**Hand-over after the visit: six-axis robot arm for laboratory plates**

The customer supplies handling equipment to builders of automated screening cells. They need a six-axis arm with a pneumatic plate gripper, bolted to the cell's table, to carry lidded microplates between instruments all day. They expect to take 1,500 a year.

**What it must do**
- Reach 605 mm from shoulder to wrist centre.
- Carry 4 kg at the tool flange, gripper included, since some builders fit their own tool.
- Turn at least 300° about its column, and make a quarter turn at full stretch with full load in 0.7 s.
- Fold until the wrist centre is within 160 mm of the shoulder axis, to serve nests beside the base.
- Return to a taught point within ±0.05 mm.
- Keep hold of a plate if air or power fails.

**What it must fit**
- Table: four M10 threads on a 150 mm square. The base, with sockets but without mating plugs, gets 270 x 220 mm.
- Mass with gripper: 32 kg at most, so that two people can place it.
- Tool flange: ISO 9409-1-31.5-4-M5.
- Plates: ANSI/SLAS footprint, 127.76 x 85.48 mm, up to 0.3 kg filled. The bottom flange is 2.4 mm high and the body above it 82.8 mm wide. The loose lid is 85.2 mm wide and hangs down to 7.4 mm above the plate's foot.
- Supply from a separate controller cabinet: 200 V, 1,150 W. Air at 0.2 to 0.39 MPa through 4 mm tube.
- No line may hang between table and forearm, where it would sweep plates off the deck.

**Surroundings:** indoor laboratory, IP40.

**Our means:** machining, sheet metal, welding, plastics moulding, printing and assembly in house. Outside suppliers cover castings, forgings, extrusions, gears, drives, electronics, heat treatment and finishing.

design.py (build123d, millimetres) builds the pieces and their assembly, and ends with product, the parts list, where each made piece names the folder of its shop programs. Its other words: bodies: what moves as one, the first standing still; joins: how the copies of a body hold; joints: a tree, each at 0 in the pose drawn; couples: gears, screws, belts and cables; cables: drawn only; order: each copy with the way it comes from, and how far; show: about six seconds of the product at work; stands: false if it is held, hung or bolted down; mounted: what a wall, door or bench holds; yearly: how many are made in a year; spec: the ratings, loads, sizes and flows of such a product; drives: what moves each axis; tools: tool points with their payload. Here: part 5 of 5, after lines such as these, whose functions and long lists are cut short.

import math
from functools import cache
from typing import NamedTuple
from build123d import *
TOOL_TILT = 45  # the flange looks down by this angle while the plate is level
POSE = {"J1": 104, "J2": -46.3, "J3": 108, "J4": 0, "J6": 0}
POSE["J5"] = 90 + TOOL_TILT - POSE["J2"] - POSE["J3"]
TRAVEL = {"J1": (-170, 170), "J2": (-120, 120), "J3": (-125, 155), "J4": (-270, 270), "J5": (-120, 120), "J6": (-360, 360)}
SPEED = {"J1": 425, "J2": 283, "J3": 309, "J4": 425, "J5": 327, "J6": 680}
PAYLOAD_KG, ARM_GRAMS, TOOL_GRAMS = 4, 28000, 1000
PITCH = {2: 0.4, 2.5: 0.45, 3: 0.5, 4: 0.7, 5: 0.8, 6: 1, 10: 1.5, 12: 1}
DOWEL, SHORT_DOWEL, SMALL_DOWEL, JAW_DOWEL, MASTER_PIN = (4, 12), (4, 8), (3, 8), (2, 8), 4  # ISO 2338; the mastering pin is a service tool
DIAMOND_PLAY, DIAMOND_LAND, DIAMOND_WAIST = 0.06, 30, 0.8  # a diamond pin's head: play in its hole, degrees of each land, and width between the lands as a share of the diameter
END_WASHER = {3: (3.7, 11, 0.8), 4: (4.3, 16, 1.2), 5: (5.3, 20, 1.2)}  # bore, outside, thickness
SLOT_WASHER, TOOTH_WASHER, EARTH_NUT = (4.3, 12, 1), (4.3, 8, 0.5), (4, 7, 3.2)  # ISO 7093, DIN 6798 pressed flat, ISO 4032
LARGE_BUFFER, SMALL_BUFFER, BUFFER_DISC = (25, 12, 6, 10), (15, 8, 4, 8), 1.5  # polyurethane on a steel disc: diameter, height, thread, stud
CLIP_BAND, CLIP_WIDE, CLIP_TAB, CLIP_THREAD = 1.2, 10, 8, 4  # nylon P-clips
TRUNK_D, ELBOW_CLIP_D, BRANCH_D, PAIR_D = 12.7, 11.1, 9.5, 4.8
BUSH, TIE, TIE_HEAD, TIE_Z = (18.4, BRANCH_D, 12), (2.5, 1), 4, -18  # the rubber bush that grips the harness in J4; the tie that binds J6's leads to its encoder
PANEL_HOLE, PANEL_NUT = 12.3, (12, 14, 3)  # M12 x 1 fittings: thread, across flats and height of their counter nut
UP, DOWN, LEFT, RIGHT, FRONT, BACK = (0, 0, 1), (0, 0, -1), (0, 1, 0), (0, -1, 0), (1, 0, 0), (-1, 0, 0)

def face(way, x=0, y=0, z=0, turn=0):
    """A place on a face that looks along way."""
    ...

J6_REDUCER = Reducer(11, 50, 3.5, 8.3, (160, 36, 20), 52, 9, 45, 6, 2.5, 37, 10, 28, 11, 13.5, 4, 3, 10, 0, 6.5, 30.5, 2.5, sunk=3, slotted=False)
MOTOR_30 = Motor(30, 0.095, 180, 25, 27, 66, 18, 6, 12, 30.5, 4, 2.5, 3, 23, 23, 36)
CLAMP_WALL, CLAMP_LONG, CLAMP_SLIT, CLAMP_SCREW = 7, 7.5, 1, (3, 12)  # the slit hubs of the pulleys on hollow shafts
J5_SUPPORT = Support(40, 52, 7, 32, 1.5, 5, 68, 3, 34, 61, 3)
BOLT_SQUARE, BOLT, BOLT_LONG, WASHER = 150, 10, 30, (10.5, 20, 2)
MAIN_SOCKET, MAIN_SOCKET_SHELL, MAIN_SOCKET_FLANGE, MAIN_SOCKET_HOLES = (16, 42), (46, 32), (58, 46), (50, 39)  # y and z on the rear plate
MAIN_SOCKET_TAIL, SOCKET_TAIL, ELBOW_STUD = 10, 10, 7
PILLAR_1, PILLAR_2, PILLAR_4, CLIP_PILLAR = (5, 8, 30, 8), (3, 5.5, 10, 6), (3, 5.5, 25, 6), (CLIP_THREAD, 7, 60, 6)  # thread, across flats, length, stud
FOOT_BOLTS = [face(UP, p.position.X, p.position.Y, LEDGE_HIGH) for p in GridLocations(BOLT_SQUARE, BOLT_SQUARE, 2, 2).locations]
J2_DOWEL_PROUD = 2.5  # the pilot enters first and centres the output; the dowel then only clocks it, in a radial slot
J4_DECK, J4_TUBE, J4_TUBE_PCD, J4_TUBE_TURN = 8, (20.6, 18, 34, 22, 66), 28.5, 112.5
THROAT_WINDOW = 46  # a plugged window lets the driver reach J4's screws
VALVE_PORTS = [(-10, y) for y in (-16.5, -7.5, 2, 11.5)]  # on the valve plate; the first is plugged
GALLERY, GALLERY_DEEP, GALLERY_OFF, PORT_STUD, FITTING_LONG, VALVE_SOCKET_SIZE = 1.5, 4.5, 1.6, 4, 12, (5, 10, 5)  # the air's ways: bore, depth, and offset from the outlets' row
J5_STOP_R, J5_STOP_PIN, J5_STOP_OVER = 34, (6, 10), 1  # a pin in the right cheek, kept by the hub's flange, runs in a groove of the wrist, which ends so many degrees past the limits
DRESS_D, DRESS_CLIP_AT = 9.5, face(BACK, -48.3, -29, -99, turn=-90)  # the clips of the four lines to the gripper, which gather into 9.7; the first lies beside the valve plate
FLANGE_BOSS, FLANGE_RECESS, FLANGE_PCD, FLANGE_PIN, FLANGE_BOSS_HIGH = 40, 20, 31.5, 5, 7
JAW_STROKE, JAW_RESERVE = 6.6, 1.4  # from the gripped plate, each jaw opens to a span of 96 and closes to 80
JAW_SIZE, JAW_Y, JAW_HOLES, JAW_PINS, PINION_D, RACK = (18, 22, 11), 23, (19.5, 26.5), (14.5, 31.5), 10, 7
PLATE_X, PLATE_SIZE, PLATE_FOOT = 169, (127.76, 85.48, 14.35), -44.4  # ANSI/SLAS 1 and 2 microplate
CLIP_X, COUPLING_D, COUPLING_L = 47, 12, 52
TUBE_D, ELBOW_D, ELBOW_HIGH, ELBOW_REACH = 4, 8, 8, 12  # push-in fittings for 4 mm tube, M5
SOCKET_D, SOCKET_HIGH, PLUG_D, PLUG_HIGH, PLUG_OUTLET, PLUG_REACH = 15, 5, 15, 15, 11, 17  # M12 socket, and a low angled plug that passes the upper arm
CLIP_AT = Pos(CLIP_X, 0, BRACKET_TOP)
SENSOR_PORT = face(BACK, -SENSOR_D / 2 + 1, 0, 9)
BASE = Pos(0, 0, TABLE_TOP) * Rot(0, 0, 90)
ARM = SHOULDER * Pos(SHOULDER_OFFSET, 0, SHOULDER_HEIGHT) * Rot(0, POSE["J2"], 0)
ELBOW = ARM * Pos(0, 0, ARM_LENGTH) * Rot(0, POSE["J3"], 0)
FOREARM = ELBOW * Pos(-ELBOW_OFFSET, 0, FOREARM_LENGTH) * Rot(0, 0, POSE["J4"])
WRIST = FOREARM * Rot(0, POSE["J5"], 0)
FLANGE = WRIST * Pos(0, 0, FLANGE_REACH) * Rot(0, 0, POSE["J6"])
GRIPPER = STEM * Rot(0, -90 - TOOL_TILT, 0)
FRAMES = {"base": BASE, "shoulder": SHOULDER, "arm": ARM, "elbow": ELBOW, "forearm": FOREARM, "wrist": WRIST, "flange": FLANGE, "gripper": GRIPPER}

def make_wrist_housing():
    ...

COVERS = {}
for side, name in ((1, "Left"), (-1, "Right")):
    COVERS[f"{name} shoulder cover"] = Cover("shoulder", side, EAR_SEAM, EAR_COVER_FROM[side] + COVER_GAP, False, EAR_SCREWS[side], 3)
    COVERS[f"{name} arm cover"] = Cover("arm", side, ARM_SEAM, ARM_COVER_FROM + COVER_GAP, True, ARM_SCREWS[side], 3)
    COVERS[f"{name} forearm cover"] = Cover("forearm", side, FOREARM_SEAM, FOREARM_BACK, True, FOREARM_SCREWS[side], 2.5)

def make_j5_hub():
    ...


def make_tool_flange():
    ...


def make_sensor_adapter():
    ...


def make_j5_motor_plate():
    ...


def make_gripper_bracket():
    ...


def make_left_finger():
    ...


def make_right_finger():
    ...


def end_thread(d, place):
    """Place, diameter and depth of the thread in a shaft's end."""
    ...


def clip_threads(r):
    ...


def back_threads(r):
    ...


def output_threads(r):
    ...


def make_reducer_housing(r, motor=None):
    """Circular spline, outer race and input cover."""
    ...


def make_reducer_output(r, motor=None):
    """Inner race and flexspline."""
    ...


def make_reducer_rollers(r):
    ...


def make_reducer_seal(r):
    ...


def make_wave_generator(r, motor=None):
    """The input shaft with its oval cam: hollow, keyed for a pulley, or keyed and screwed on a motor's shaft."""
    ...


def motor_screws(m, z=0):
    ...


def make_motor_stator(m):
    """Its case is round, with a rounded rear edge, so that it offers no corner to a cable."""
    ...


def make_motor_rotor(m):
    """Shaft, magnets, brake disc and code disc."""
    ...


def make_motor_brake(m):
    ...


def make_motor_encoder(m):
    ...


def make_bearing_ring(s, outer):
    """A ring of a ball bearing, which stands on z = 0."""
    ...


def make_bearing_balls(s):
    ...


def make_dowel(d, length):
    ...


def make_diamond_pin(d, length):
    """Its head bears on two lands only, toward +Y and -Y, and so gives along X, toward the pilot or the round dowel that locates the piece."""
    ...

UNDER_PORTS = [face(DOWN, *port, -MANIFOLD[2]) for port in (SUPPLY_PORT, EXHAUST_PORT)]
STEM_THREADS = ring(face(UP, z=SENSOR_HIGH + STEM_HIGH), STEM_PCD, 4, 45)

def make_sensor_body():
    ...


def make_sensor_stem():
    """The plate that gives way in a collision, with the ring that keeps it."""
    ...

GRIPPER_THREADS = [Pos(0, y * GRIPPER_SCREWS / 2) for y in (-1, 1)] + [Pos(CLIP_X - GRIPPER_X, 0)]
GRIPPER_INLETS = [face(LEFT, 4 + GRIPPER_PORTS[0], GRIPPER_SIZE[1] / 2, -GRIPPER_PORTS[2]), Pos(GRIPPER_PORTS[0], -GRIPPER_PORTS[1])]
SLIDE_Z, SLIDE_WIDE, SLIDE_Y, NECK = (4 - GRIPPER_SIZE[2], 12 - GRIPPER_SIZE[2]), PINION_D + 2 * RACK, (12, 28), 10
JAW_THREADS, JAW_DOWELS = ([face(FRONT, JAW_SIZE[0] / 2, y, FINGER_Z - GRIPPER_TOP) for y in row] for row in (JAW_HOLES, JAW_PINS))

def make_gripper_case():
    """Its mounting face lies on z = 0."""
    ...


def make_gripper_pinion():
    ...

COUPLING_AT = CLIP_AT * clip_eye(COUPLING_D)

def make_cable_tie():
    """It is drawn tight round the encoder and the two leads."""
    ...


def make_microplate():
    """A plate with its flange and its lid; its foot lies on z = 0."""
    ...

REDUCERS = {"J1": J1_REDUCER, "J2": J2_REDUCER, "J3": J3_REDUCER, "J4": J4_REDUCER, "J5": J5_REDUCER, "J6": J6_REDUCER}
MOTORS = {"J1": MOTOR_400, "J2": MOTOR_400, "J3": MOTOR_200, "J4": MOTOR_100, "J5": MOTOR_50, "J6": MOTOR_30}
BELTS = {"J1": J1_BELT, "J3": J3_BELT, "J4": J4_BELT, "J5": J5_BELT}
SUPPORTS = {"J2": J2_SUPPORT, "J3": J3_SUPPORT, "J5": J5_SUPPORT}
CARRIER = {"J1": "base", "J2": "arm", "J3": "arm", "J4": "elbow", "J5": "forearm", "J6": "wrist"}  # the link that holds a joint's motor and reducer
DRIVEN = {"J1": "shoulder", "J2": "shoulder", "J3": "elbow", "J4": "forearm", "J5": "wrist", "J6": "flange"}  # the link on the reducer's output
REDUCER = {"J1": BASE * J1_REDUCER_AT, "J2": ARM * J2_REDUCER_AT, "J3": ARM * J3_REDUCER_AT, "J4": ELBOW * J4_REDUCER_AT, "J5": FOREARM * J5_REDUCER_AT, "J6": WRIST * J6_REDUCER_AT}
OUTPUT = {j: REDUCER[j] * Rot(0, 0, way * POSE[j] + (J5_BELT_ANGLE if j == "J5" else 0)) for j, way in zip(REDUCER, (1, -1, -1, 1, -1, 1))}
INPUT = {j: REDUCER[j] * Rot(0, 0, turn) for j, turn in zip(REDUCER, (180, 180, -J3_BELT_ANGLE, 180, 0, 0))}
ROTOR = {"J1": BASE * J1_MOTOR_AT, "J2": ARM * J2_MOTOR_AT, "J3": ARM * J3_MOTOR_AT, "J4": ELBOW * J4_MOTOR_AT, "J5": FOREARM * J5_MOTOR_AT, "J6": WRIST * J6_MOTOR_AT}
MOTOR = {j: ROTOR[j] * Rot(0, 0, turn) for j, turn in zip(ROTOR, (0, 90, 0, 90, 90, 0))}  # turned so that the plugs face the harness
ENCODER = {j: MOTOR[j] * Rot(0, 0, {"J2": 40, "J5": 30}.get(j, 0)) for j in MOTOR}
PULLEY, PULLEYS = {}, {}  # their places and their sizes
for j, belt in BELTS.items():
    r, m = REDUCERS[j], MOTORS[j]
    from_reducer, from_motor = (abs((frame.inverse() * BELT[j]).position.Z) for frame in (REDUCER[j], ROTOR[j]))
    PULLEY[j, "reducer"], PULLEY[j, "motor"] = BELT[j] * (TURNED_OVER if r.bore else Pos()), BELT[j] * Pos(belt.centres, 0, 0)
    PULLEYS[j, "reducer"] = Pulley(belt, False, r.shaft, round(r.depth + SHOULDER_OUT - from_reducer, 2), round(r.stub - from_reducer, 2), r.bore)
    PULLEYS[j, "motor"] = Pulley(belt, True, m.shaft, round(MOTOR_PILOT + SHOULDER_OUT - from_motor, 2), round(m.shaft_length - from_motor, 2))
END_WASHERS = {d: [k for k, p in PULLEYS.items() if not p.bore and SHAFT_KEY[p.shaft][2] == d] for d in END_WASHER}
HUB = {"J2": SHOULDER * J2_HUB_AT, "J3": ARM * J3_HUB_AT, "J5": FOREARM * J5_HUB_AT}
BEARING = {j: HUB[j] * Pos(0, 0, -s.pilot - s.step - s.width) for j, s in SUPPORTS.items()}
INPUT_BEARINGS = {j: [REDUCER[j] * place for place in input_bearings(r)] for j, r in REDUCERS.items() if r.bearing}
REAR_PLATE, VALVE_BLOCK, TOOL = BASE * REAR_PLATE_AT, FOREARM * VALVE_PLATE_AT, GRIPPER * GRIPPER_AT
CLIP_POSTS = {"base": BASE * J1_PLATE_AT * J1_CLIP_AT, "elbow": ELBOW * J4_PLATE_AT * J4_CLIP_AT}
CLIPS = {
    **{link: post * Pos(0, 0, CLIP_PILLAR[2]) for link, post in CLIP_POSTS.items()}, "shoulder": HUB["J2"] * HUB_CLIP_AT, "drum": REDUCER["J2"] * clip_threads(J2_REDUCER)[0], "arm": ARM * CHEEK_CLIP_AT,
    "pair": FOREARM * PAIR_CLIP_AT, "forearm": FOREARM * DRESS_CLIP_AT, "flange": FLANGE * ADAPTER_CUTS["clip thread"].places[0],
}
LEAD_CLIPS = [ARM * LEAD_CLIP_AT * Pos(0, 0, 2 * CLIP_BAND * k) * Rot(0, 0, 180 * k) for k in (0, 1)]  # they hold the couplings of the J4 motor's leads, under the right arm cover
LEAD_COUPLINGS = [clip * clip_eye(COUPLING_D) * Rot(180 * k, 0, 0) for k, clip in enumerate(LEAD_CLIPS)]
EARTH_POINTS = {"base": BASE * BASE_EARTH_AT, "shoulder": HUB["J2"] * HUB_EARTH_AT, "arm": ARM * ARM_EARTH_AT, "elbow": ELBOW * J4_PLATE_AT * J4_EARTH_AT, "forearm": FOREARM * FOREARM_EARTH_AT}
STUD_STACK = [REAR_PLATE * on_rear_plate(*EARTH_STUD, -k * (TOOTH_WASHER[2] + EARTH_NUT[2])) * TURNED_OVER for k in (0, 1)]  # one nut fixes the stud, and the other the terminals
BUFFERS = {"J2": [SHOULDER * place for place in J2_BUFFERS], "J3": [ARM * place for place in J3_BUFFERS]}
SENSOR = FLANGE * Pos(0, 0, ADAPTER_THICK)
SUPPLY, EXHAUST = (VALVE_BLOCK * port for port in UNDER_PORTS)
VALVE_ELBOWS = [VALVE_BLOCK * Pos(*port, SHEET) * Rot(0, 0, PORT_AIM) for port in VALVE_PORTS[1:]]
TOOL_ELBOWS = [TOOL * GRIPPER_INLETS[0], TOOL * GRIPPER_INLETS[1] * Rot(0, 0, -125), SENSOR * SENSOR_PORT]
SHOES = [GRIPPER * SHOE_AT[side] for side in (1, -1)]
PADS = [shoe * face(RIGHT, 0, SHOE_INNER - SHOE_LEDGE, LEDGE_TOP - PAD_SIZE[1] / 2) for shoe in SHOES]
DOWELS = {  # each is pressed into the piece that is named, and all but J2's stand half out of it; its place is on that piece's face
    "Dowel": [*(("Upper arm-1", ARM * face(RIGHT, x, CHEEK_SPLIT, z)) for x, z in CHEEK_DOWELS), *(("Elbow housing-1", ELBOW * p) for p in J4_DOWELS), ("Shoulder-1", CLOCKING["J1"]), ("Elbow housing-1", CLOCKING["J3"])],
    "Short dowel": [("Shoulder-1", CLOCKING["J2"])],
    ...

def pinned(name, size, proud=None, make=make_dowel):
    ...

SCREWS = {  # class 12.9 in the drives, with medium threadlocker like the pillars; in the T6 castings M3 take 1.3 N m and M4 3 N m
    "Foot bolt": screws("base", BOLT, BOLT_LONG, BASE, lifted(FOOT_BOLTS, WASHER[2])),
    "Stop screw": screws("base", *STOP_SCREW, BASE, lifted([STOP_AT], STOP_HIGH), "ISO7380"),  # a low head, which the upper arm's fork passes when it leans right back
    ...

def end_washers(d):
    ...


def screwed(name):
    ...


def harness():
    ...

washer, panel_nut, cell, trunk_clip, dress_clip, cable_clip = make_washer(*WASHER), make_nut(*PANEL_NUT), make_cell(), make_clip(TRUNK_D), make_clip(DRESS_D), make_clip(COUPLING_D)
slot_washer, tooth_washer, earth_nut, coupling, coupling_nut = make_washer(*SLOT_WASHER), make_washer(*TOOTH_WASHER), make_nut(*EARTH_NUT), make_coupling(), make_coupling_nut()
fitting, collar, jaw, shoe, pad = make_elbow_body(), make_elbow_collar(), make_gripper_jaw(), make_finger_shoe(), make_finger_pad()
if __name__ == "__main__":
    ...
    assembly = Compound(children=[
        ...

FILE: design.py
        HUB["J5"] * make_j5_hub(),  # J5 hub-1
        BEARING["J5"] * make_bearing_ring(J5_SUPPORT, outer=True),  # J5 bearing outer ring-1
        BEARING["J5"] * make_bearing_ring(J5_SUPPORT, outer=False),  # J5 bearing inner ring-1
        BEARING["J5"] * make_bearing_balls(J5_SUPPORT),  # J5 bearing balls-1
        ROTOR["J5"] * make_j5_motor_plate(),  # J5 motor plate-1
        WRIST * make_wrist_housing(),  # Wrist housing-1
        REDUCER["J6"] * make_reducer_housing(J6_REDUCER, MOTOR_30),  # J6 reducer housing-1
        REDUCER["J6"] * make_reducer_rollers(J6_REDUCER),  # J6 crossed rollers-1
        REDUCER["J6"] * make_reducer_seal(J6_REDUCER),  # J6 lip seal-1
        OUTPUT["J6"] * make_reducer_output(J6_REDUCER, MOTOR_30),  # J6 flexspline-1
        INPUT["J6"] * make_wave_generator(J6_REDUCER, MOTOR_30),  # J6 wave generator-1
        MOTOR["J6"] * make_motor_stator(MOTOR_30),  # J6 stator-1
        ROTOR["J6"] * make_motor_rotor(MOTOR_30),  # J6 rotor-1
        MOTOR["J6"] * make_motor_brake(MOTOR_30),  # J6 brake-1
        ENCODER["J6"] * make_motor_encoder(MOTOR_30),  # J6 encoder-1
        WRIST * Pos(0, 0, TIE_Z) * make_cable_tie(),  # Cable tie-1
        FLANGE * make_tool_flange(),  # Tool flange-1
        FLANGE * Pos(FLANGE_PCD / 2, 0, -7) * make_dowel(FLANGE_PIN, DOWEL[1]),  # Flange pin-1
        FLANGE * make_sensor_adapter(),  # Sensor adapter-1
        SENSOR * make_sensor_body(),  # Collision sensor body-1
        SENSOR * make_sensor_stem(),  # Collision sensor stem-1
        GRIPPER * make_gripper_bracket(),  # Gripper bracket-1
        TOOL * make_gripper_case(),  # Gripper case-1
        TOOL * make_gripper_pinion(),  # Gripper pinion-1
        *[TOOL * Rot(0, 0, turn) * jaw for turn in (0, 180)],  # Gripper jaw
        GRIPPER * make_left_finger(),  # Left finger-1
        GRIPPER * make_right_finger(),  # Right finger-1
        *[place * shoe for place in SHOES],  # Finger shoe
        *[place * pad for place in PADS],  # Finger pad
        *[place * fitting for place in TOOL_ELBOWS],  # Tool elbow
        *[place * collar for place in TOOL_ELBOWS],  # Tool elbow collar
        *[place * coupling for place in (GRIPPER * COUPLING_AT, LEAD_COUPLINGS[1])],  # Signal coupling
        *[place * coupling_nut for place in (GRIPPER * COUPLING_AT, LEAD_COUPLINGS[1])],  # Coupling nut
        *[place * cable_clip for place in (GRIPPER * CLIP_AT, *LEAD_CLIPS)],  # Cable clip
        GRIPPER * Pos(PLATE_X, 0, PLATE_FOOT) * make_microplate(),  # Microplate-1
        *pinned("Dowel", DOWEL),  # Dowel
        *pinned("Short dowel", SHORT_DOWEL, J2_DOWEL_PROUD),  # Short dowel
        *pinned("Small dowel", SMALL_DOWEL),  # Small dowel
        *pinned("Diamond pin", SMALL_DOWEL, make=make_diamond_pin),  # Diamond pin
        *pinned("Jaw dowel", JAW_DOWEL),  # Jaw dowel
        *pinned("Jaw diamond pin", JAW_DOWEL, make=make_diamond_pin),  # Jaw diamond pin
        *end_washers(3),  # End washer M3
        *end_washers(4),  # End washer M4
        *end_washers(5),  # End washer M5
        *screwed("Foot bolt"),  # Foot bolt
        *screwed("Stop screw"),  # Stop screw
        *screwed("Stop lock screw"),  # Stop lock screw
        *screwed("Connector plate screw"),  # Connector plate screw
        *screwed("Battery cover screw"),  # Battery cover screw
        *screwed("Main socket screw"),  # Main socket screw
        *screwed("Earth stud"),  # Earth stud
        *screwed("Hatch screw"),  # Hatch screw
        *screwed("Board screw"),  # Board screw
        *screwed("Battery screw"),  # Battery screw
        *screwed("J1 reducer screw"),  # J1 reducer screw
        *screwed("J1 plate screw"),  # J1 plate screw
        *screwed("J1 jack screw"),  # J1 jack screw
        *screwed("J1 motor screw"),  # J1 motor screw
        *screwed("J1 output screw"),  # J1 output screw
        *screwed("J1 tube screw"),  # J1 tube screw
        *screwed("Cap screw"),  # Cap screw
        *screwed("J2 reducer screw"),  # J2 reducer screw
        *screwed("J2 motor screw"),  # J2 motor screw
        *screwed("J2 output screw"),  # J2 output screw
        *screwed("J2 hub screw"),  # J2 hub screw
        *screwed("J3 reducer screw"),  # J3 reducer screw
        *screwed("J3 motor screw"),  # J3 motor screw
        *screwed("J3 output screw"),  # J3 output screw
        *screwed("J3 hub screw"),  # J3 hub screw
        *screwed("Cheek bolt"),  # Cheek bolt
        *screwed("J4 reducer screw"),  # J4 reducer screw
        *screwed("J4 plate screw"),  # J4 plate screw
        *screwed("J4 jack screw"),  # J4 jack screw
        *screwed("J4 motor screw"),  # J4 motor screw
        *screwed("J4 housing screw"),  # J4 housing screw
        *screwed("J4 output screw"),  # J4 output screw
        *screwed("J4 tube screw"),  # J4 tube screw
        *screwed("J5 reducer screw"),  # J5 reducer screw
        *screwed("J5 plate screw"),  # J5 plate screw
        *screwed("J5 motor screw"),  # J5 motor screw
        *screwed("J5 output screw"),  # J5 output screw
        *screwed("J5 hub screw"),  # J5 hub screw
        *screwed("Valve plate screw"),  # Valve plate screw
        *screwed("J6 reducer screw"),  # J6 reducer screw
        *screwed("J6 motor screw"),  # J6 motor screw
        *screwed("J6 output screw"),  # J6 output screw
        *screwed("Base clip screw"),  # Base clip screw
        *screwed("Shoulder clip screw"),  # Shoulder clip screw
        *screwed("Arm clip screw"),  # Arm clip screw
        *screwed("Drum clip screw"),  # Drum clip screw
        *screwed("Elbow clip screw"),  # Elbow clip screw
        *screwed("Pair clip screw"),  # Pair clip screw
        *screwed("Forearm clip screw"),  # Forearm clip screw
        *screwed("Flange clip screw"),  # Flange clip screw
        *screwed("Lead clip screw"),  # Lead clip screw
        *screwed("Base earth screw"),  # Base earth screw
        *screwed("Shoulder earth screw"),  # Shoulder earth screw
        *screwed("Arm earth screw"),  # Arm earth screw
        *screwed("Elbow earth screw"),  # Elbow earth screw
        *screwed("Forearm earth screw"),  # Forearm earth screw
        *screwed("J1 reducer pulley screw"),  # J1 reducer pulley screw
        *screwed("J1 motor pulley screw"),  # J1 motor pulley screw
        *screwed("J3 reducer pulley screw"),  # J3 reducer pulley screw
        *screwed("J3 motor pulley screw"),  # J3 motor pulley screw
        *screwed("J4 reducer pulley screw"),  # J4 reducer pulley screw
        *screwed("J4 motor pulley screw"),  # J4 motor pulley screw
        *screwed("J5 reducer pulley screw"),  # J5 reducer pulley screw
        *screwed("J5 motor pulley screw"),  # J5 motor pulley screw
        *screwed("J2 shaft screw"),  # J2 shaft screw
        *screwed("J6 shaft screw"),  # J6 shaft screw
        *screwed("Left shoulder cover screw"),  # Left shoulder cover screw
        *screwed("Right shoulder cover screw"),  # Right shoulder cover screw
        *screwed("Left arm cover screw"),  # Left arm cover screw
        *screwed("Right arm cover screw"),  # Right arm cover screw
        *screwed("Left forearm cover screw"),  # Left forearm cover screw
        *screwed("Right forearm cover screw"),  # Right forearm cover screw
        *screwed("Adapter screw"),  # Adapter screw
        *screwed("Sensor screw"),  # Sensor screw
        *screwed("Stem screw"),  # Stem screw
        *screwed("Gripper screw"),  # Gripper screw
        *screwed("Clip screw"),  # Clip screw
        *screwed("Left finger screw"),  # Left finger screw
        *screwed("Right finger screw"),  # Right finger screw
        *screwed("Left shoe screw"),  # Left shoe screw
        *screwed("Right shoe screw"),  # Right shoe screw
    ])


# ================================================================ product
def made(name, material, finish, **more):
    return {name: {"folder": name.lower().replace(" ", "_"), "material": material, "finish": finish, **more}}


def bought(name, unit, material, finish, grams, threads=(), **more):
    return {name: {"bought": unit, "material": material, "finish": finish, "grams": round(grams, 1), **({"threads": list(threads)} if threads else {}), **more}}


def threaded(places, d, depth, male=False):
    return [{"male": male, "d": d, "pitch": PITCH[d], "from": place.position, "to": (place * Pos(0, 0, -depth)).position} for place in places]


BEARING_PARTS = {"outer ring": 0.46, "inner ring": 0.41, "balls": 0.13}  # shares of a bearing's mass


def drive_pieces(j):
    r, m = REDUCERS[j], MOTORS[j]
    reducer = f"strain wave reducer, {'hollow' if r.bore else 'input shaft' if j in BELTS else 'motor mount'} unit {r.size}, {r.ratio} to 1, {r.rated} N m"
    reducer += (", input on two sealed ball bearings" if j in BELTS else "") + (f", output bearing for a tilting moment of {r.tilt} N m" if r.tilt else "")
    motor = f"AC servo motor 200 V {m.watts} W, {m.rated} N m, 24 V spring brake, 17 bit multi-turn encoder, keyed and tapped {'belt' if j in BELTS else 'direct'} shaft"
    pieces = bought(f"{j} reducer housing", reducer, "alloy steel", "blackened steel" if j == "J6" else "grey steel", r.grams[0], threaded(back_threads(r), r.back_thread, 1.6 * r.back_thread + 1.5) + threaded(clip_threads(r), CLIP_THREAD, 2 * CLIP_THREAD))
    pieces |= bought(f"{j} crossed rollers", reducer, "bearing steel", "ground steel", r.size**2 * r.out / 2300)
    pieces |= bought(f"{j} lip seal", reducer, "rubber NBR", "black rubber", 0.5)
    pieces |= bought(f"{j} flexspline", reducer, "alloy steel", "bright steel", r.grams[1], threaded(output_threads(r), r.out_thread, 2 * r.out_thread))
    pieces |= bought(f"{j} wave generator", reducer, "alloy steel", "bright steel", r.grams[2], [] if r.back_thread else threaded(*end_thread(r.shaft, face(DOWN, z=-r.stub))))
    for part, share in BEARING_PARTS.items() if r.bearing else ():
        pieces |= bought(f"{j} input bearing {part}", reducer, "bearing steel", "ground steel", share * r.bearing.grams)
    pieces |= bought(f"{j} stator", motor, "electrical steel", "black paint", 0.58 * m.grams, [] if m.flange else threaded(motor_screws(m), m.thread, 2 * m.thread))
    pieces |= bought(f"{j} rotor", motor, "steel", "bright steel", 0.16 * m.grams, threaded(*end_thread(m.shaft, face(UP, z=m.shaft_length))))
    pieces |= bought(f"{j} brake", motor, "steel", "grey steel", 0.22 * m.grams)
    pieces |= bought(f"{j} encoder", motor, "PBT-GF30", "red plastic", 0.04 * m.grams)
    if belt := BELTS.get(j):
        pieces |= bought(f"{j} belt", f"timing belt {belt.form}, {belt.width} wide, endless, {belt.teeth} teeth", "rubber", "black rubber", belt.teeth * belt.pitch * belt.width / 450, flexible=True)
        for name in ("reducer", "motor"):
            p = PULLEYS[j, name]
            grams = 0.0027 * math.pi * (belt.radius(p.teeth) ** 2 - (p.bore or p.shaft) ** 2 / 4) * (belt.width + (14 if p.bore else 5))
            unit = f"toothed pulley {belt.form}, {p.teeth} teeth, {belt.width} mm belt, {'two flanges' if p.driver else 'one flange'}, bore {p.shaft} with {'clamp hub' if p.bore else 'keyway'}"
            pieces |= bought(f"{j} {name} pulley", unit, "aluminium 6061", "aluminium", grams, threaded([p.clamp_at * Pos(0, 0, -3 - CLAMP_SLIT / 2)], CLAMP_SCREW[0], 10) if p.bore else [])
    if s := SUPPORTS.get(j):
        bearing = f"thin section ball bearing {s.bore} x {s.od} x {s.width}, radial, sealed"
        for part, share in BEARING_PARTS.items():
            pieces |= bought(f"{j} bearing {part}", bearing, "bearing steel", "brass" if part == "balls" else "ground steel", share * s.grams)
    return pieces


def pillar_piece(name, pillar, grams):
    thread, flats, length, stud = pillar
    return bought(name, f"male-female hexagon standoff M{thread} x {length} + {stud}, {flats} across flats, steel", "steel", "zinc steel", grams, threaded([Pos()], thread, stud, True) + threaded([Pos(0, 0, length)], thread, min(2.5 * thread, length - 1)))


def buffer_pieces(j, buffer):
    d, high, thread, stud = buffer
    unit = f"stop buffer, polyurethane 90 Shore A on a steel disc, {d} x {high}, stud M{thread} x {stud}"
    return bought(f"{j} buffer", unit, "polyurethane rubber", "black rubber", d * d * high / 1200) | bought(f"{j} buffer stud", unit, "steel", "zinc steel", d * d / 75, threaded([Pos()], thread, stud, True))


def washer_piece(name, kind, size):
    bore, outside, thick = size
    return bought(name, f"{kind}, {outside} x {thick}, zinc steel", "mild steel", "zinc steel", 0.0062 * (outside**2 - bore**2) * thick)


WHITE, CREAM = "#efeeea paint", "#eeeadb plastic"
VALVE_UNIT = "manifold with two 5/2 double solenoid valves, 24 V 0.5 W, M5 supply, exhaust and four outlets with O-rings"
BATTERY = "encoder backup battery, three sleeved lithium AA cells 3.6 V, each with its own leads and keyed JST PH plug, in a cradle without contacts"
SENSOR_UNIT, COUPLING_UNIT = "pneumatic collision sensor 58 mm, gives way at 6 N m, with 24 V switch", "circular connector M12 A, 8 pins, moulded plug and socket"
GRIPPER_UNIT = "parallel gripper actuator, pneumatic cylinder with rack and pinion, 2 x 8 mm, 25 N at 0.3 MPa, spring closed, 24 V jaw switch"
POWER_UNIT = "circular connector M12 M, 5 poles and earth, 630 V 8 A, moulded plug and socket"
BRIGHT_SCREWS = ["Foot bolt", "Stop screw", "Connector plate screw", "Battery cover screw", "Cap screw", "Main socket screw", "Earth stud", *(f"{link.title()} earth screw" for link in EARTH_POINTS), "Valve plate screw", "Left shoe screw", "Right shoe screw", *(f"{name} screw" for name in COVERS)]
PIECES = {}
for group in [
    *[made(name, "aluminium A356", WHITE) for name in ("Base", "Shoulder", "Upper arm", "Arm cheek", "Elbow housing", "J4 housing", "Forearm")],
    made("Wrist housing", "aluminium A356", "black paint"),
    *[made(name, "ABS", CREAM) for name in COVERS],
    *[made(name, "steel DC01", WHITE) for name in ("Connector plate", "Battery cover", "Hatch", "Shoulder cap")],
    *[made(f"{j} motor plate", "mild steel S235", "zinc steel") for j in ("J1", "J4", "J5")],
    *[made(f"{j} hub", "aluminium 6061-T6", "aluminium") for j in SUPPORTS],
    *[made(name, "acetal (POM)", "white plastic") for name in ("J1 guide tube", "J4 guide tube")],
    made("Stop pin", "stainless steel 304", "stainless steel"),
    made("Tool flange", "steel C45", "blackened steel"),
    made("Valve plate", "aluminium 5052-H32", "aluminium"),
    made("Battery board", "FR4", "green plastic"),
    made("Sensor adapter", "aluminium 6061-T6", "black anodised"),
    made("Gripper bracket", "aluminium 5052-H32", "black anodised"),
    *[made(name, "stainless steel 304", "stainless steel") for name in ("Left finger", "Right finger")],
    made("Finger shoe", "aluminium 6061-T6", "aluminium"),
    made("Finger pad", "rubber NBR", "grey rubber"),
    *[drive_pieces(j) for j in REDUCERS],
    pillar_piece("J1 pillar", PILLAR_1, 12),
    pillar_piece("Cover pillar", PILLAR_2, 2),
    pillar_piece("J4 pillar", PILLAR_4, 5),
    pillar_piece("Clip pillar", CLIP_PILLAR, 18),
    buffer_pieces("J2", LARGE_BUFFER),
    buffer_pieces("J3", SMALL_BUFFER),
    washer_piece("Slot washer", "large or penny washer ISO7093 M4", SLOT_WASHER),
    washer_piece("Toothed washer", "serrated lock washer DIN 6798 A M4", TOOTH_WASHER),
    *[washer_piece(f"End washer M{d}", f"large or penny washer {size}", END_WASHER[d]) for d, size in ((3, "ISO7093 M3.5"), (4, "M4"), (5, "M5"))],
    bought("Panel nut", "counter nut M12 x 1, 14 across flats, 3 high", "brass", "nickel", 1.4, threaded([Pos(0, 0, PANEL_NUT[2])], PANEL_NUT[0], PANEL_NUT[2])),
    bought("Main socket", "rectangular connector with flange, two finger-proof crimp inserts: 24 poles and earth for 250 V 10 A, 48 poles for 50 V 3 A", "zinc", "nickel", 150, threaded(GridLocations(*MAIN_SOCKET_HOLES, 2, 2).locations, 3, 5)),
    bought("Signal socket", "circular connector M12 A, 12 pins, panel, 30 V 1.5 A", "brass", "nickel", 12, threaded([Pos()], 12, SOCKET_TAIL, True) + threaded([Pos(0, 0, SOCKET_HIGH)], 12, SOCKET_HIGH - 0.5)),
    bought("Signal plug", "circular connector M12 A, 12 pins, low angled moulded cable plug, 30 V 1.5 A", "TPU", "black plastic", 11, threaded([Pos()], 12, 4, True)),
    bought("Air inlet", "push-in bulkhead union M12 x 1, 4 mm tube, 10 bar", "brass", "nickel", 14, threaded([Pos()], 12, SOCKET_TAIL, True)),
    bought("Battery holder", BATTERY, "PP", "black plastic", 14),
    bought("Backup cell", BATTERY, "steel", "purple plastic", 18),
    bought("Valve manifold", VALVE_UNIT, "aluminium", "aluminium", 22, threaded([Pos(*p) for p in VALVE_PORTS], 5, ELBOW_STUD - 1) + threaded(UNDER_PORTS, 5, PORT_STUD + 1.5)),
    bought("Solenoid valve", VALVE_UNIT, "PBT", "grey plastic", 9),
    bought("Supply fitting", "miniature straight push-in fitting M5, 4 mm tube, metal body, 10 bar", "brass", "nickel", 3, threaded([Pos()], 5, PORT_STUD, True)),
    bought("Silencer", "exhaust silencer M5, sintered bronze", "brass", "brass", 2, threaded([Pos()], 5, PORT_STUD, True)),
    bought("Port plug", "screw plug M5 with seal", "brass", "nickel", 2, threaded([Pos()], 5, ELBOW_STUD, True)),
    bought("Valve elbow", "miniature push-in elbow M5, 4 mm tube, metal body, 10 bar", "brass", "nickel", 5, threaded([Pos()], 5, ELBOW_STUD, True)),
    bought("Valve elbow collar", "miniature push-in elbow M5, 4 mm tube, metal body, 10 bar", "POM", "orange plastic", 0.1),
    bought("Tool elbow", "miniature push-in elbow M5, 4 mm tube, plastic body, 10 bar", "PBT", "white plastic", 3, threaded([Pos()], 5, ELBOW_STUD, True)),
    bought("Tool elbow collar", "miniature push-in elbow M5, 4 mm tube, plastic body, 10 bar", "POM", "light grey plastic", 0.1),
    bought("Collision sensor body", SENSOR_UNIT, "aluminium", "black anodised", 150, threaded([SENSOR_PORT], 5, ELBOW_STUD + 1)),
    bought("Collision sensor stem", SENSOR_UNIT, "aluminium", "aluminium", 50, threaded(STEM_THREADS, 4, 8)),
    bought("Gripper case", GRIPPER_UNIT, "aluminium", "black anodised", 190, threaded(GRIPPER_THREADS, 4, 10) + threaded(GRIPPER_INLETS, 5, ELBOW_STUD + 1)),
    bought("Gripper jaw", GRIPPER_UNIT, "steel", "blackened steel", 70, threaded(JAW_THREADS, 3, JAW_SIZE[0])),
    bought("Gripper pinion", GRIPPER_UNIT, "steel", "bright steel", 5),
    bought("Signal coupling", COUPLING_UNIT, "TPU", "black plastic", 14),
    bought("Coupling nut", COUPLING_UNIT, "brass", "nickel", 5),
    bought("Power coupling", POWER_UNIT, "TPU", "orange plastic", 14),
    bought("Power coupling nut", POWER_UNIT, "brass", "nickel", 5),
    *[bought(name, f"nylon P-clip {d} mm, {CLIP_WIDE} wide, M{CLIP_THREAD}, black", "PA6", "black plastic", d / 14, flexible=True) for name, d in (("Cable clip", COUPLING_D), ("Trunk clip", TRUNK_D), ("Elbow clip", ELBOW_CLIP_D), ("Branch clip", BRANCH_D), ("Pair clip", PAIR_D), ("Dress clip", DRESS_D))],
    bought("Cable tie", f"nylon cable tie 100 x {TIE[0]}, heat stabilised, black", "PA6", "black plastic", 0.3, flexible=True),
    bought("Cable bush", f"slit rubber cable bush for a {J4_TUBE[1]} mm bore, {BUSH[1]} inside, {BUSH[2]} long", "rubber NBR", "black rubber", 2.8),
    bought("Throat plug", f"snap-in hole plug {THROAT_WINDOW} mm, for a thick panel", "PA6", "white plastic", 3.5, flexible=True),
    bought("Microplate", "microplate ANSI/SLAS 1 with lid", "PS", "white plastic", 60, prop=True),
    {name: {"bought": f"{s.standard} M{s.d}x{s.length}", "finish": "stainless steel" if name in BRIGHT_SCREWS else "blackened steel"} for name, s in SCREWS.items()},
    {name: {"bought": f"ISO2338 {d}x{length}"} for name, (d, length) in (("Dowel", DOWEL), ("Short dowel", SHORT_DOWEL), ("Small dowel", SMALL_DOWEL), ("Jaw dowel", JAW_DOWEL), ("J5 stop pin", J5_STOP_PIN), ("Flange pin", (FLANGE_PIN, DOWEL[1])))},
    *[bought(name, f"diamond locating pin, hardened, shank {d} m6, head {d - DIAMOND_PLAY:g}, {length} long", "steel", "bright steel", 0.006 * d * d * length) for name, (d, length) in (("Diamond pin", SMALL_DOWEL), ("Jaw diamond pin", JAW_DOWEL))],
    {"Foot washer": {"bought": "ISO7089 M10"}, "Earth nut": {"bought": "ISO4032 M4"}},
]:
    PIECES |= group


def one(*names):
    return [f"{name}-1" for name in names]


def copies(name, *numbers):
    return [f"{name}-{k}" for k in numbers or range(1, len(SCREWS[name].places) + 1)]


def reducer_parts(j):
    return one(*(f"{j} {part}" for part in ("reducer housing", "crossed rollers", "lip seal", "flexspline", "wave generator")))


def input_bearing_parts(j, parts, *numbers):
    return [copy for part in parts for copy in copies(f"{j} input bearing {part}", *numbers)] if j in INPUT_BEARINGS else []


def motor_parts(j):
    return one(*(f"{j} {part}" for part in ("stator", "brake", "encoder", "rotor")))


def pulley_parts(j, name):
    """A pulley, and its end washer if it has one."""
    return one(f"{j} {name} pulley") + [f"End washer M{d}-{keys.index((j, name)) + 1}" for d, keys in END_WASHERS.items() if (j, name) in keys]


def buffers(j, *numbers):
    return copies(f"{j} buffer", *numbers) + copies(f"{j} buffer stud", *numbers)


def dowels_in(copy):
    return [f"{name}-{k}" for name, pins in DOWELS.items() for k, (holder, _) in enumerate(pins, 1) if holder == copy]


def earth_washer(link):
    return f"Toothed washer-{len(STUD_STACK) + 1 + list(EARTH_POINTS).index(link)}"


BODIES = {
    "base": one("Base"),
    "shoulder": one("Shoulder", "J1 guide tube", "Shoulder cap", "Left shoulder cover", "Right shoulder cover", "J2 hub", "J2 bearing inner ring") + copies("Cover pillar", 1, 2, 3) + ["Trunk clip-2"] + buffers("J2", 1, 2, 3, 4),
    "arm": one("Upper arm", "Arm cheek", "Left arm cover", "Right arm cover", "J2 bearing outer ring", "J2 bearing balls", "J3 hub", "J3 bearing inner ring", "Branch clip", "Power coupling", "Power coupling nut")
    + buffers("J3", 1, 2, 3) + copies("Slot washer", 1, 2, 3) + copies("Cable clip", 2, 3) + ["Trunk clip-3", "Signal coupling-2", "Coupling nut-2"],
    "elbow": one("Elbow housing", "J4 housing", "J4 motor plate", "J3 bearing outer ring", "J3 bearing balls", "Elbow clip") + copies("J4 pillar", 1, 2, 3, 4) + ["Clip pillar-2"],
    "forearm": one("Forearm", "J4 guide tube", "Cable bush", "Throat plug", "Left forearm cover", "Right forearm cover", "J5 motor plate", "J5 hub", "J5 bearing inner ring", "Valve plate", "Valve manifold", "Supply fitting", "Silencer", "Port plug", "Signal plug", "J5 stop pin", "Pair clip", "Dress clip")
    + copies("Solenoid valve", 1, 2) + copies("Valve elbow", 1, 2, 3) + copies("Valve elbow collar", 1, 2, 3) + ["Signal socket-2", "Panel nut-3"],
    "wrist": one("Wrist housing", "J5 bearing outer ring", "J5 bearing balls", "Cable tie"),
    "flange": one("Tool flange", "Flange pin", "Sensor adapter", "Collision sensor body", "Collision sensor stem", "Gripper bracket", "Gripper case", "Signal coupling", "Coupling nut", "Cable clip", "Microplate")
    + copies("Tool elbow", 1, 2, 3) + copies("Tool elbow collar", 1, 2, 3) + ["Dress clip-2"],
    "left jaw": one("Gripper jaw", "Left finger", "Finger shoe", "Finger pad"),
    "right jaw": ["Gripper jaw-2", "Right finger-1", "Finger shoe-2", "Finger pad-2"],
    "pinion": one("Gripper pinion"),
}

def hinge(name, fixed, moves, place, way=UP, **more):
    return {"name": name, "type": "hinge", "on": fixed, "moves": moves, "at": place.position, "axis": toward(place, way), **more}


def toward(frame, way):
    return (frame * Pos(*way)).position - frame.position


AXES = {
    "J1": ("base", "shoulder", REDUCER["J1"], UP), "J2": ("shoulder", "arm", ARM, LEFT), "J3": ("arm", "elbow", ELBOW, LEFT),
    "J4": ("elbow", "forearm", REDUCER["J4"], UP), "J5": ("forearm", "wrist", WRIST, LEFT), "J6": ("wrist", "flange", REDUCER["J6"], UP),
}
# The ranges are the controller's limits. J1's lug meets its pin 3 degrees further on, J2 and J3 their buffers and J5 its pin about 1 degree; J4 and J6 have no stops
# The encoders are zeroed again with a gauge from the shoulder's accessory pad to the base's rear face at J1 = 90, J5 against its stop, a pin in the mastering holes of J2, J3 and J4, and a gauge from the flange's pin hole to the wrist's side face
JOINTS = [hinge(j, *AXES[j], range=[end - POSE[j] for end in TRAVEL[j]]) for j in AXES]
COUPLES, DRIVES = [], []
for j, r in REDUCERS.items():
    belt, shaft = BELTS.get(j), f"{j} input" if j in BELTS else f"{j} rotor"
    BODIES[CARRIER[j]] += reducer_parts(j)[:3] + motor_parts(j)[:3] + input_bearing_parts(j, ("outer ring", "balls"), 1) + (one(f"{j} belt") if belt else [])  # belts, rollers and balls run round, but are counted to a link
    BODIES[DRIVEN[j]] += one(f"{j} flexspline") + input_bearing_parts(j, ("outer ring", "balls"), 2)
    BODIES[shaft] = one(f"{j} wave generator") + input_bearing_parts(j, ("inner ring",), 1, 2) + (pulley_parts(j, "reducer") if belt else one(f"{j} rotor"))
    JOINTS.append(hinge(shaft, CARRIER[j], shaft, REDUCER[j], DOWN if j in ("J3", "J5") else UP))
    COUPLES.append({"follows": shaft, "drive": j, "ratio": r.ratio if j == "J2" else -r.ratio, "between": one(f"{j} wave generator", f"{j} flexspline"), "unit": True})
    if belt:
        BODIES[f"{j} rotor"] = one(f"{j} rotor") + pulley_parts(j, "motor")
        JOINTS.append(hinge(f"{j} rotor", CARRIER[j], f"{j} rotor", ROTOR[j]))
        COUPLES.append({"follows": f"{j} rotor", "drive": shaft, "between": one(f"{j} motor pulley", f"{j} reducer pulley"), "belt": f"{j} belt-1"})
    torque = 0.75 * MOTORS[j].rated * r.ratio * (belt.driven / belt.driver if belt else 1)  # three quarters pass the gearing, and a servo gives thrice its rating for a moment
    DRIVES.append({"joint": j, "by": one(f"{j} stator", f"{j} rotor"), "rated": round(min(torque, r.rated), 1), "peak": round(min(3 * torque, r.peak), 1), "speed": SPEED[j], "brake": True})
for name, s in SCREWS.items():
    BODIES[s.body] += copies(name)
for link in EARTH_POINTS:
    BODIES[link].append(earth_washer(link))
for parts in BODIES.values():
    parts += [dowel for copy in parts for dowel in dowels_in(copy)]
JOINTS += [
    {"name": "grip", "type": "slide", "on": "flange", "moves": "left jaw", "at": (TOOL * Pos(0, JAW_Y, SLIDE_Z[0])).position, "axis": toward(TOOL, LEFT), "range": [-JAW_RESERVE, JAW_STROKE]},
    {"name": "right jaw", "type": "slide", "on": "flange", "moves": "right jaw", "at": (TOOL * Pos(0, -JAW_Y, SLIDE_Z[0])).position, "axis": toward(TOOL, RIGHT), "range": [-JAW_RESERVE, JAW_STROKE]},
    hinge("pinion", "flange", "pinion", TOOL * Pos(0, 0, SLIDE_Z[1])),
]
COUPLES += [
    {"follows": "pinion", "drive": "grip", "ratio": 360 / (math.pi * PINION_D), "between": one("Gripper pinion", "Gripper jaw"), "unit": True},
    {"follows": "right jaw", "drive": "pinion", "ratio": math.pi * PINION_D / 360, "between": ["Gripper jaw-2", "Gripper pinion-1"], "unit": True},
]
DRIVES.append({"joint": "grip", "by": one("Gripper case", "Gripper jaw"), "rated": 25, "peak": 32, "speed": 100})


def put(names, frame=None, way=UP, travel=40):
    return {"put": names, "from": toward(frame, way), "travel": travel} if frame else {"put": names}


def drive_in(name, travel=None):
    s = SCREWS[name]
    return put(copies(name), s.places[0], UP, travel or s.length + 15)


def built(name, steps, frame, way, travel):
    """A group that is built aside, and then put in."""
    return [{"group": name, "steps": steps}, put([f"@{name}"], frame, way, travel)]


def dowelled(name, frame, way=UP, travel=40, also=()):
    """The bare piece gets its pins on the press, with an anvil behind each, and is then put in."""
    places = [place for pins in DOWELS.values() for holder, place in pins if holder == f"{name}-1"]
    presses = [put([dowel], place, UP, 20) for dowel, place in zip(dowels_in(f"{name}-1"), places)]
    return built(f"{name} with pins", [put(one(name)), *presses, *also], frame, way, travel)


def pulley_fixed(j, name):
    """What holds a pulley that is on its shaft."""
    return [*(put([washer], PULLEY[j, name], UP, 15) for washer in pulley_parts(j, name)[1:]), drive_in(f"{j} {name} pulley screw")]


def pulley_on(j, name):
    return [put(one(f"{j} {name} pulley"), PULLEY[j, name], UP, 30), *pulley_fixed(j, name)]


def reducer_on_bench(j):
    """A belted reducer gets its pulley before it goes into its casting."""
    return [put(reducer_parts(j) + input_bearing_parts(j, BEARING_PARTS, 1, 2)), *(pulley_on(j, "reducer") if j in BELTS else [])]


def buffers_in(j):
    return [put(buffers(j, k), place, UP, 20) for k, place in enumerate(BUFFERS[j], 1)]


def earthed(link, travel=30):
    return [put([earth_washer(link)], EARTH_POINTS[link], UP, travel), drive_in(f"{link.title()} earth screw", travel)]


def supported(j, travel):
    """The bearing is pressed on its hub aside, and then slides into its seat."""
    bearing = one(f"{j} bearing outer ring", f"{j} bearing inner ring", f"{j} bearing balls")
    return [*built(f"{j} support", [put(one(f"{j} hub")), put(bearing, HUB[j], DOWN, 20)], HUB[j], UP, travel), drive_in(f"{j} hub screw")]


def clip_on(link, clip, travel):
    return [put([clip], CLIPS[link], UP, travel), drive_in(f"{link.title()} clip screw", travel)]


def motor_on_plate(j):
    """A motor with its plate and pulley. The loose belt is hung on that, and slides on the reducer's pulley as the motor goes in."""
    return [put(motor_parts(j)), put(one(f"{j} motor plate"), ROTOR[j]), drive_in(f"{j} motor screw", 130 if MOTORS[j].flange else None), *pulley_on(j, "motor"), put(one(f"{j} belt"), ROTOR[j])]


def direct_drive(j):
    return [*reducer_on_bench(j), put(motor_parts(j), ROTOR[j], DOWN), drive_in(f"{j} motor screw", 130), drive_in(f"{j} shaft screw")]


def elbow_in(kind, k, place):
    return put([f"{kind} elbow-{k}", f"{kind} elbow collar-{k}"], place, UP, 25)


ORDER = [  # the belts are tensioned, and the harness is drawn in, plugged and closed in its clips and bush, before the covers go on; these are no steps here
    put(one("Base")),
    *built("J1 reducer", reducer_on_bench("J1"), BASE, UP, 70), drive_in("J1 reducer screw"), put(copies("J1 pillar", 1, 2, 3, 4), BASE, DOWN, 180),
    *built("J1 motor", motor_on_plate("J1"), BASE, DOWN, 170), drive_in("J1 plate screw", 150), drive_in("J1 jack screw"),
    put(one("Clip pillar"), CLIP_POSTS["base"], UP, 140), {"put": ["Trunk clip-1"], "path": [toward(CLIPS["base"], way) for way in ((0, 0, 3), (25, 0, 0), (0, 0, 80))]}, drive_in("Base clip screw", 80),
    put(one("Stop pin"), BASE, UP, 60), drive_in("Stop lock screw"), drive_in("Stop screw"), *earthed("base"),
    put(one("Battery board"), BASE, BACK), drive_in("Board screw"),
    put(one("Battery holder") + copies("Backup cell", 1, 2, 3), BASE, BACK), drive_in("Battery screw"),
    *dowelled("Shoulder", BASE), drive_in("J1 output screw", 250), put(one("J1 guide tube"), BASE, UP, 320), drive_in("J1 tube screw", 250),
    put(one("Shoulder cap"), BASE, UP, 220), drive_in("Cap screw"), *buffers_in("J2"),
    put(one("Upper arm"), ARM, UP, 180), *buffers_in("J3"),  # a cradle holds the arm between the ears, until the J2 drive centres it
    *built("J2 drive", direct_drive("J2"), ARM, RIGHT, 180), drive_in("J2 reducer screw", 180), drive_in("J2 output screw", 50),
    {**put(["Trunk clip-3"], ARM, RIGHT, 150), "turn": {"at": CLIPS["drum"].position, "axis": toward(CLIPS["drum"], UP), "angle": 90}}, drive_in("Drum clip screw", 150),
    *supported("J2", 70), put(copies("Cover pillar", 1, 2, 3), ARM, RIGHT), *clip_on("shoulder", "Trunk clip-2", 40), *earthed("shoulder"),
    *built("J3 reducer", reducer_on_bench("J3"), ARM, LEFT, 60), drive_in("J3 reducer screw"),
    put(motor_parts("J3"), ARM, RIGHT, 160), put(copies("Slot washer", 1, 2, 3), ARM, LEFT), drive_in("J3 motor screw"),
    *built("J3 pulley and belt", [put(one("J3 motor pulley")), put(one("J3 belt"), ARM, LEFT)], ARM, LEFT, 40), *pulley_fixed("J3", "motor"),
    *dowelled("Elbow housing", ARM, RIGHT, 130), drive_in("J3 output screw", 110),
    put(dowels_in("Upper arm-1"), ARM, RIGHT), put(one("Arm cheek"), ARM, RIGHT), drive_in("Cheek bolt"), *supported("J3", 40), *clip_on("arm", "Branch clip-1", 30), *earthed("arm"),
    *built("power lead", [put(one("Power coupling", "Power coupling nut")), put(["Cable clip-2"], LEAD_COUPLINGS[0], DOWN)], ARM, RIGHT, 40),
    *built("encoder lead", [put(["Signal coupling-2", "Coupling nut-2"]), put(["Cable clip-3"], LEAD_COUPLINGS[1], DOWN)], ARM, RIGHT, 40), drive_in("Lead clip screw"),
    *built("J4 module", [  # its belt is tensioned and its motor plugged here; the two leads are passed out through the J3 hub to their couplings, and the clip is closed before the module goes in
        put(one("J4 housing")), *built("J4 reducer", reducer_on_bench("J4"), ELBOW, UP, 70), drive_in("J4 reducer screw"), put(copies("J4 pillar", 1, 2, 3, 4), ELBOW, DOWN, 70),
        *built("J4 motor", motor_on_plate("J4"), ELBOW, DOWN, 60), drive_in("J4 plate screw", 110), drive_in("J4 jack screw"), *earthed("elbow", 110),
        put(["Clip pillar-2"], CLIP_POSTS["elbow"], UP, 100), *clip_on("elbow", "Elbow clip-1", 40),
    ], ELBOW, UP, 80), drive_in("J4 housing screw", 100),
    *dowelled("Forearm", FOREARM), drive_in("J4 output screw", 190), put(one("J4 guide tube"), FOREARM, UP, 240), drive_in("J4 tube screw", 190),
    put(one("Cable bush"), FOREARM, UP, 190), put(one("Throat plug"), FOREARM, UP, 110),
    *dowelled("Wrist housing", FOREARM, UP, 110), *built("J5 reducer", reducer_on_bench("J5"), FOREARM, LEFT, 40), drive_in("J5 reducer screw"), drive_in("J5 output screw", 70),
    put(one("J5 stop pin"), FOREARM, RIGHT), *supported("J5", 40), *earthed("forearm"), *clip_on("pair", "Pair clip-1", 20), *built("J5 motor", motor_on_plate("J5"), FOREARM, LEFT, 90), drive_in("J5 plate screw"),
    *built("J6 drive", [*direct_drive("J6"), {"put": one("Cable tie"), "in_place": "tied"}], WRIST, UP, 90), drive_in("J6 reducer screw"), *dowelled("Tool flange", FLANGE, also=[put(one("Flange pin"), FLANGE)]), drive_in("J6 output screw"),
    *built("valve block", [
        put(one("Valve manifold") + copies("Solenoid valve", 1, 2)), put(one("Supply fitting", "Silencer"), VALVE_BLOCK, DOWN), put(one("Valve plate"), VALVE_BLOCK), put(one("Port plug"), VALVE_BLOCK),
        *[elbow_in("Valve", k + 1, place) for k, place in enumerate(VALVE_ELBOWS)], put(["Signal socket-2"], VALVE_BLOCK), put(["Panel nut-3"], VALVE_BLOCK, DOWN),
    ], VALVE_BLOCK, UP, 40), drive_in("Valve plate screw"), *clip_on("forearm", "Dress clip-1", 20),
    *built("connector panel", [
        put(one("Connector plate")), put(one("Main socket"), REAR_PLATE, DOWN), drive_in("Main socket screw"), put(one("Signal socket", "Air inlet"), REAR_PLATE),
        put(copies("Panel nut", 1, 2), REAR_PLATE, DOWN), drive_in("Earth stud"), *[put(copies(name, k), REAR_PLATE, DOWN) for k in (1, 2) for name in ("Toothed washer", "Earth nut")],
    ], REAR_PLATE, UP, 40), drive_in("Connector plate screw"),
    put(one("Battery cover"), REAR_PLATE), drive_in("Battery cover screw"), put(one("Hatch"), BASE, DOWN), drive_in("Hatch screw"),
    *[step for name, cover in COVERS.items() for step in (put(one(name), FRAMES[cover.link], (0, cover.side, 0), 45), drive_in(f"{name} screw", 45))],
    *[{"put": copies(name, k + 1), "path": [(0, 0, 40), toward(BASE, (place.position.X, place.position.Y, 0))]} for k, place in enumerate(FOOT_BOLTS) for name in ("Foot washer", "Foot bolt")],
    *dowelled("Sensor adapter", FLANGE), drive_in("Adapter screw"),
    *built("sensor with pins", [put(one("Collision sensor body", "Collision sensor stem")), put(dowels_in("Collision sensor stem-1"), FLANGE)], FLANGE, UP, 40), drive_in("Sensor screw"), elbow_in("Tool", 3, TOOL_ELBOWS[2]),
    *clip_on("flange", "Dress clip-2", 20), put(one("Gripper bracket"), FLANGE), drive_in("Stem screw"),
    *built("gripper", [
        put(one("Gripper case", "Gripper pinion") + copies("Gripper jaw", 1, 2)), put(dowels_in("Gripper case-1"), GRIPPER), put(dowels_in("Gripper jaw-1") + dowels_in("Gripper jaw-2"), GRIPPER, FRONT),
    ], GRIPPER, DOWN, 60), drive_in("Gripper screw"),
    elbow_in("Tool", 1, TOOL_ELBOWS[0]), elbow_in("Tool", 2, TOOL_ELBOWS[1]),
    *built("coupling", [put(one("Signal coupling", "Coupling nut")), put(one("Cable clip"), GRIPPER, RIGHT)], GRIPPER, UP, 30), drive_in("Clip screw"),
    *[step for k, side in enumerate(("Left", "Right")) for step in (
        put(one(f"{side} finger"), GRIPPER, FRONT), drive_in(f"{side} finger screw"),
        put([f"Finger shoe-{k + 1}"], GRIPPER), drive_in(f"{side} shoe screw"), put([f"Finger pad-{k + 1}"], PADS[k], UP, 10),
    )],
    put(one("Signal plug"), VALVE_BLOCK), put(one("Microplate"), GRIPPER, DOWN),
]


def reach_to(j1, j2, j3, seconds, j4=0, j6=0):
    """A move to these joint angles, with J5 keeping the plate level."""
    angles = {"J1": j1, "J2": j2, "J3": j3, "J4": j4, "J5": 90 + TOOL_TILT - j2 - j3, "J6": j6}
    return {"move": {j: angle - POSE[j] for j, angle in angles.items()}, "seconds": seconds}


product = {
    "name": "Six-axis microplate handling robot",
    "yearly": 1500,
    "pieces": PIECES,
    "bodies": BODIES,
    "joins": [
        ["Throat plug-1", "Forearm-1", "snap"], ["Cable bush-1", "J4 guide tube-1", "press"],
        *[[f"{name}-{k}", holder, "press"] for name, pins in DOWELS.items() for k, (holder, _) in enumerate(pins, 1)], ["J5 stop pin-1", "Forearm-1", "press"],
        ["Flange pin-1", "Tool flange-1", "press"],  # but for the reducers' clocking pins, pins and dowels are m6 in holes reamed to size, so only just tight
        ["Cable clip-1", "Signal coupling-1", "clamp"], ["Cable clip-2", "Power coupling-1", "clamp"], ["Cable clip-3", "Signal coupling-2", "clamp"], ["Cable tie-1", "J6 encoder-1", "tie"],
        *[[f"{j} bearing outer ring-1", link, "press"] for j, link in zip(SUPPORTS, one("Upper arm", "Elbow housing", "Wrist housing"))],  # push fits, free to float along their seats
        *[[f"{j} bearing inner ring-1", f"{j} hub-1", "press"] for j in SUPPORTS],
        *[[f"{j} reducer pulley-1", f"{j} wave generator-1", "clamp"] for j in ("J1", "J4")],
        *[[f"Finger pad-{k}", f"Finger shoe-{k}", "glue"] for k in (1, 2)],
    ],
    "joints": JOINTS,
    "couples": COUPLES,
    "drives": DRIVES,
    "tools": [{"on": "Tool flange-1", "at": FLANGE.position, "payload_kg": PAYLOAD_KG}],
    # The controller stands in its own cabinet, on 200 to 240 V AC, 1.15 kVA. It fuses all rails but the last, and feeds the first four through the main socket:
    #   motors   200 V three-phase from six servo drivers; rated 2.7 A for J1 and J2, 1.6 A for J3, 0.9 A for J4, 0.6 A for J5, 0.4 A for J6, and thrice that for a moment.
    #            An orange line of four twisted cores takes three phases and earth to each motor's first plug: 0.5 mm2 for J1 and J2, 0.34 for J3, 0.25 for the wrist, in 600 V ETFE. The castings screen them.
    #            They have the socket's 24-pole insert to themselves. The two-channel stop circuit opens the drivers' contactor and the brake outputs; the cell's doors are in that circuit.
    #   brakes   24 V, 0.3 A each, from six brake outputs; one twisted pair of the green line to each motor's second plug.
    #   encoders 5 V, 0.1 A each, with a differential serial pair to each driver; two more pairs of the green line.
    #   valves   24 V, 0.1 A, from four hand outputs; a grey line of five cores to the manifold's socket.
    #            Brakes, encoders and valves take 41 poles of the socket's 48-pole insert.
    #   signals  24 V, 0.1 A, by a line of its own from the rear M12 socket to the forearm's, and on to the gripper's jaw switch (hand input) and the collision sensor's switch (stop input).
    #   backup   3.6 V, 0.3 mA, from three cells, each through its own 270 ohms and diode on the battery board, so that none can charge another; it is spliced to the green lines' fourth pair behind the main socket.
    # Air at 0.2 to 0.39 MPa comes from the inlet by the blue tube to the fitting in the manifold's supply port; the valves exhaust through the silencer beside it.
    # Earth goes by 1.5 mm2 yellow leads from the main socket's shell contact to the stud and the base, and in one piece on to the forearm; spurs join it to shoulder, arm and elbow. Each ends under a screw with a toothed washer on bare metal.
    # The wrist has it through its motor's earth core.
    "cables": harness(),
    "order": ORDER,
    "show": [
        reach_to(POSE["J1"], 15, 100, 1.0),
        {"move": {"grip": JAW_STROKE}, "seconds": 0.3},
        {"move": {"grip": 0}, "seconds": 0.3},
        reach_to(POSE["J1"], -25, 105, 0.8),
        reach_to(10, -20, 80, 1.1, j4=35, j6=-45),
        reach_to(-75, 25, 85, 1.2),
        reach_to(POSE["J1"], POSE["J2"], POSE["J3"], 1.5),
    ],
    "stands": False,  # it is bolted to the cell's table
    "mounted": one("Base") + copies("Foot bolt"),
    "spec": {
        "grams": ARM_GRAMS + TOOL_GRAMS, "volts": 200, "watts": 1150, "ip": 40, "mates": [["Tool flange-1", f"PCD {FLANGE_PCD}"], ["Base-1", f"holes {BOLT_SQUARE}"]],
        "flows": [{"of": "air", "bar": 3.9, "in": (SUPPLY * Pos(0, 0, FITTING_LONG - 1)).position, "out": (place * Pos(ELBOW_REACH - 1, 0, ELBOW_HIGH)).position, "bore": GALLERY} for place in VALVE_ELBOWS[:2]],
    },
}
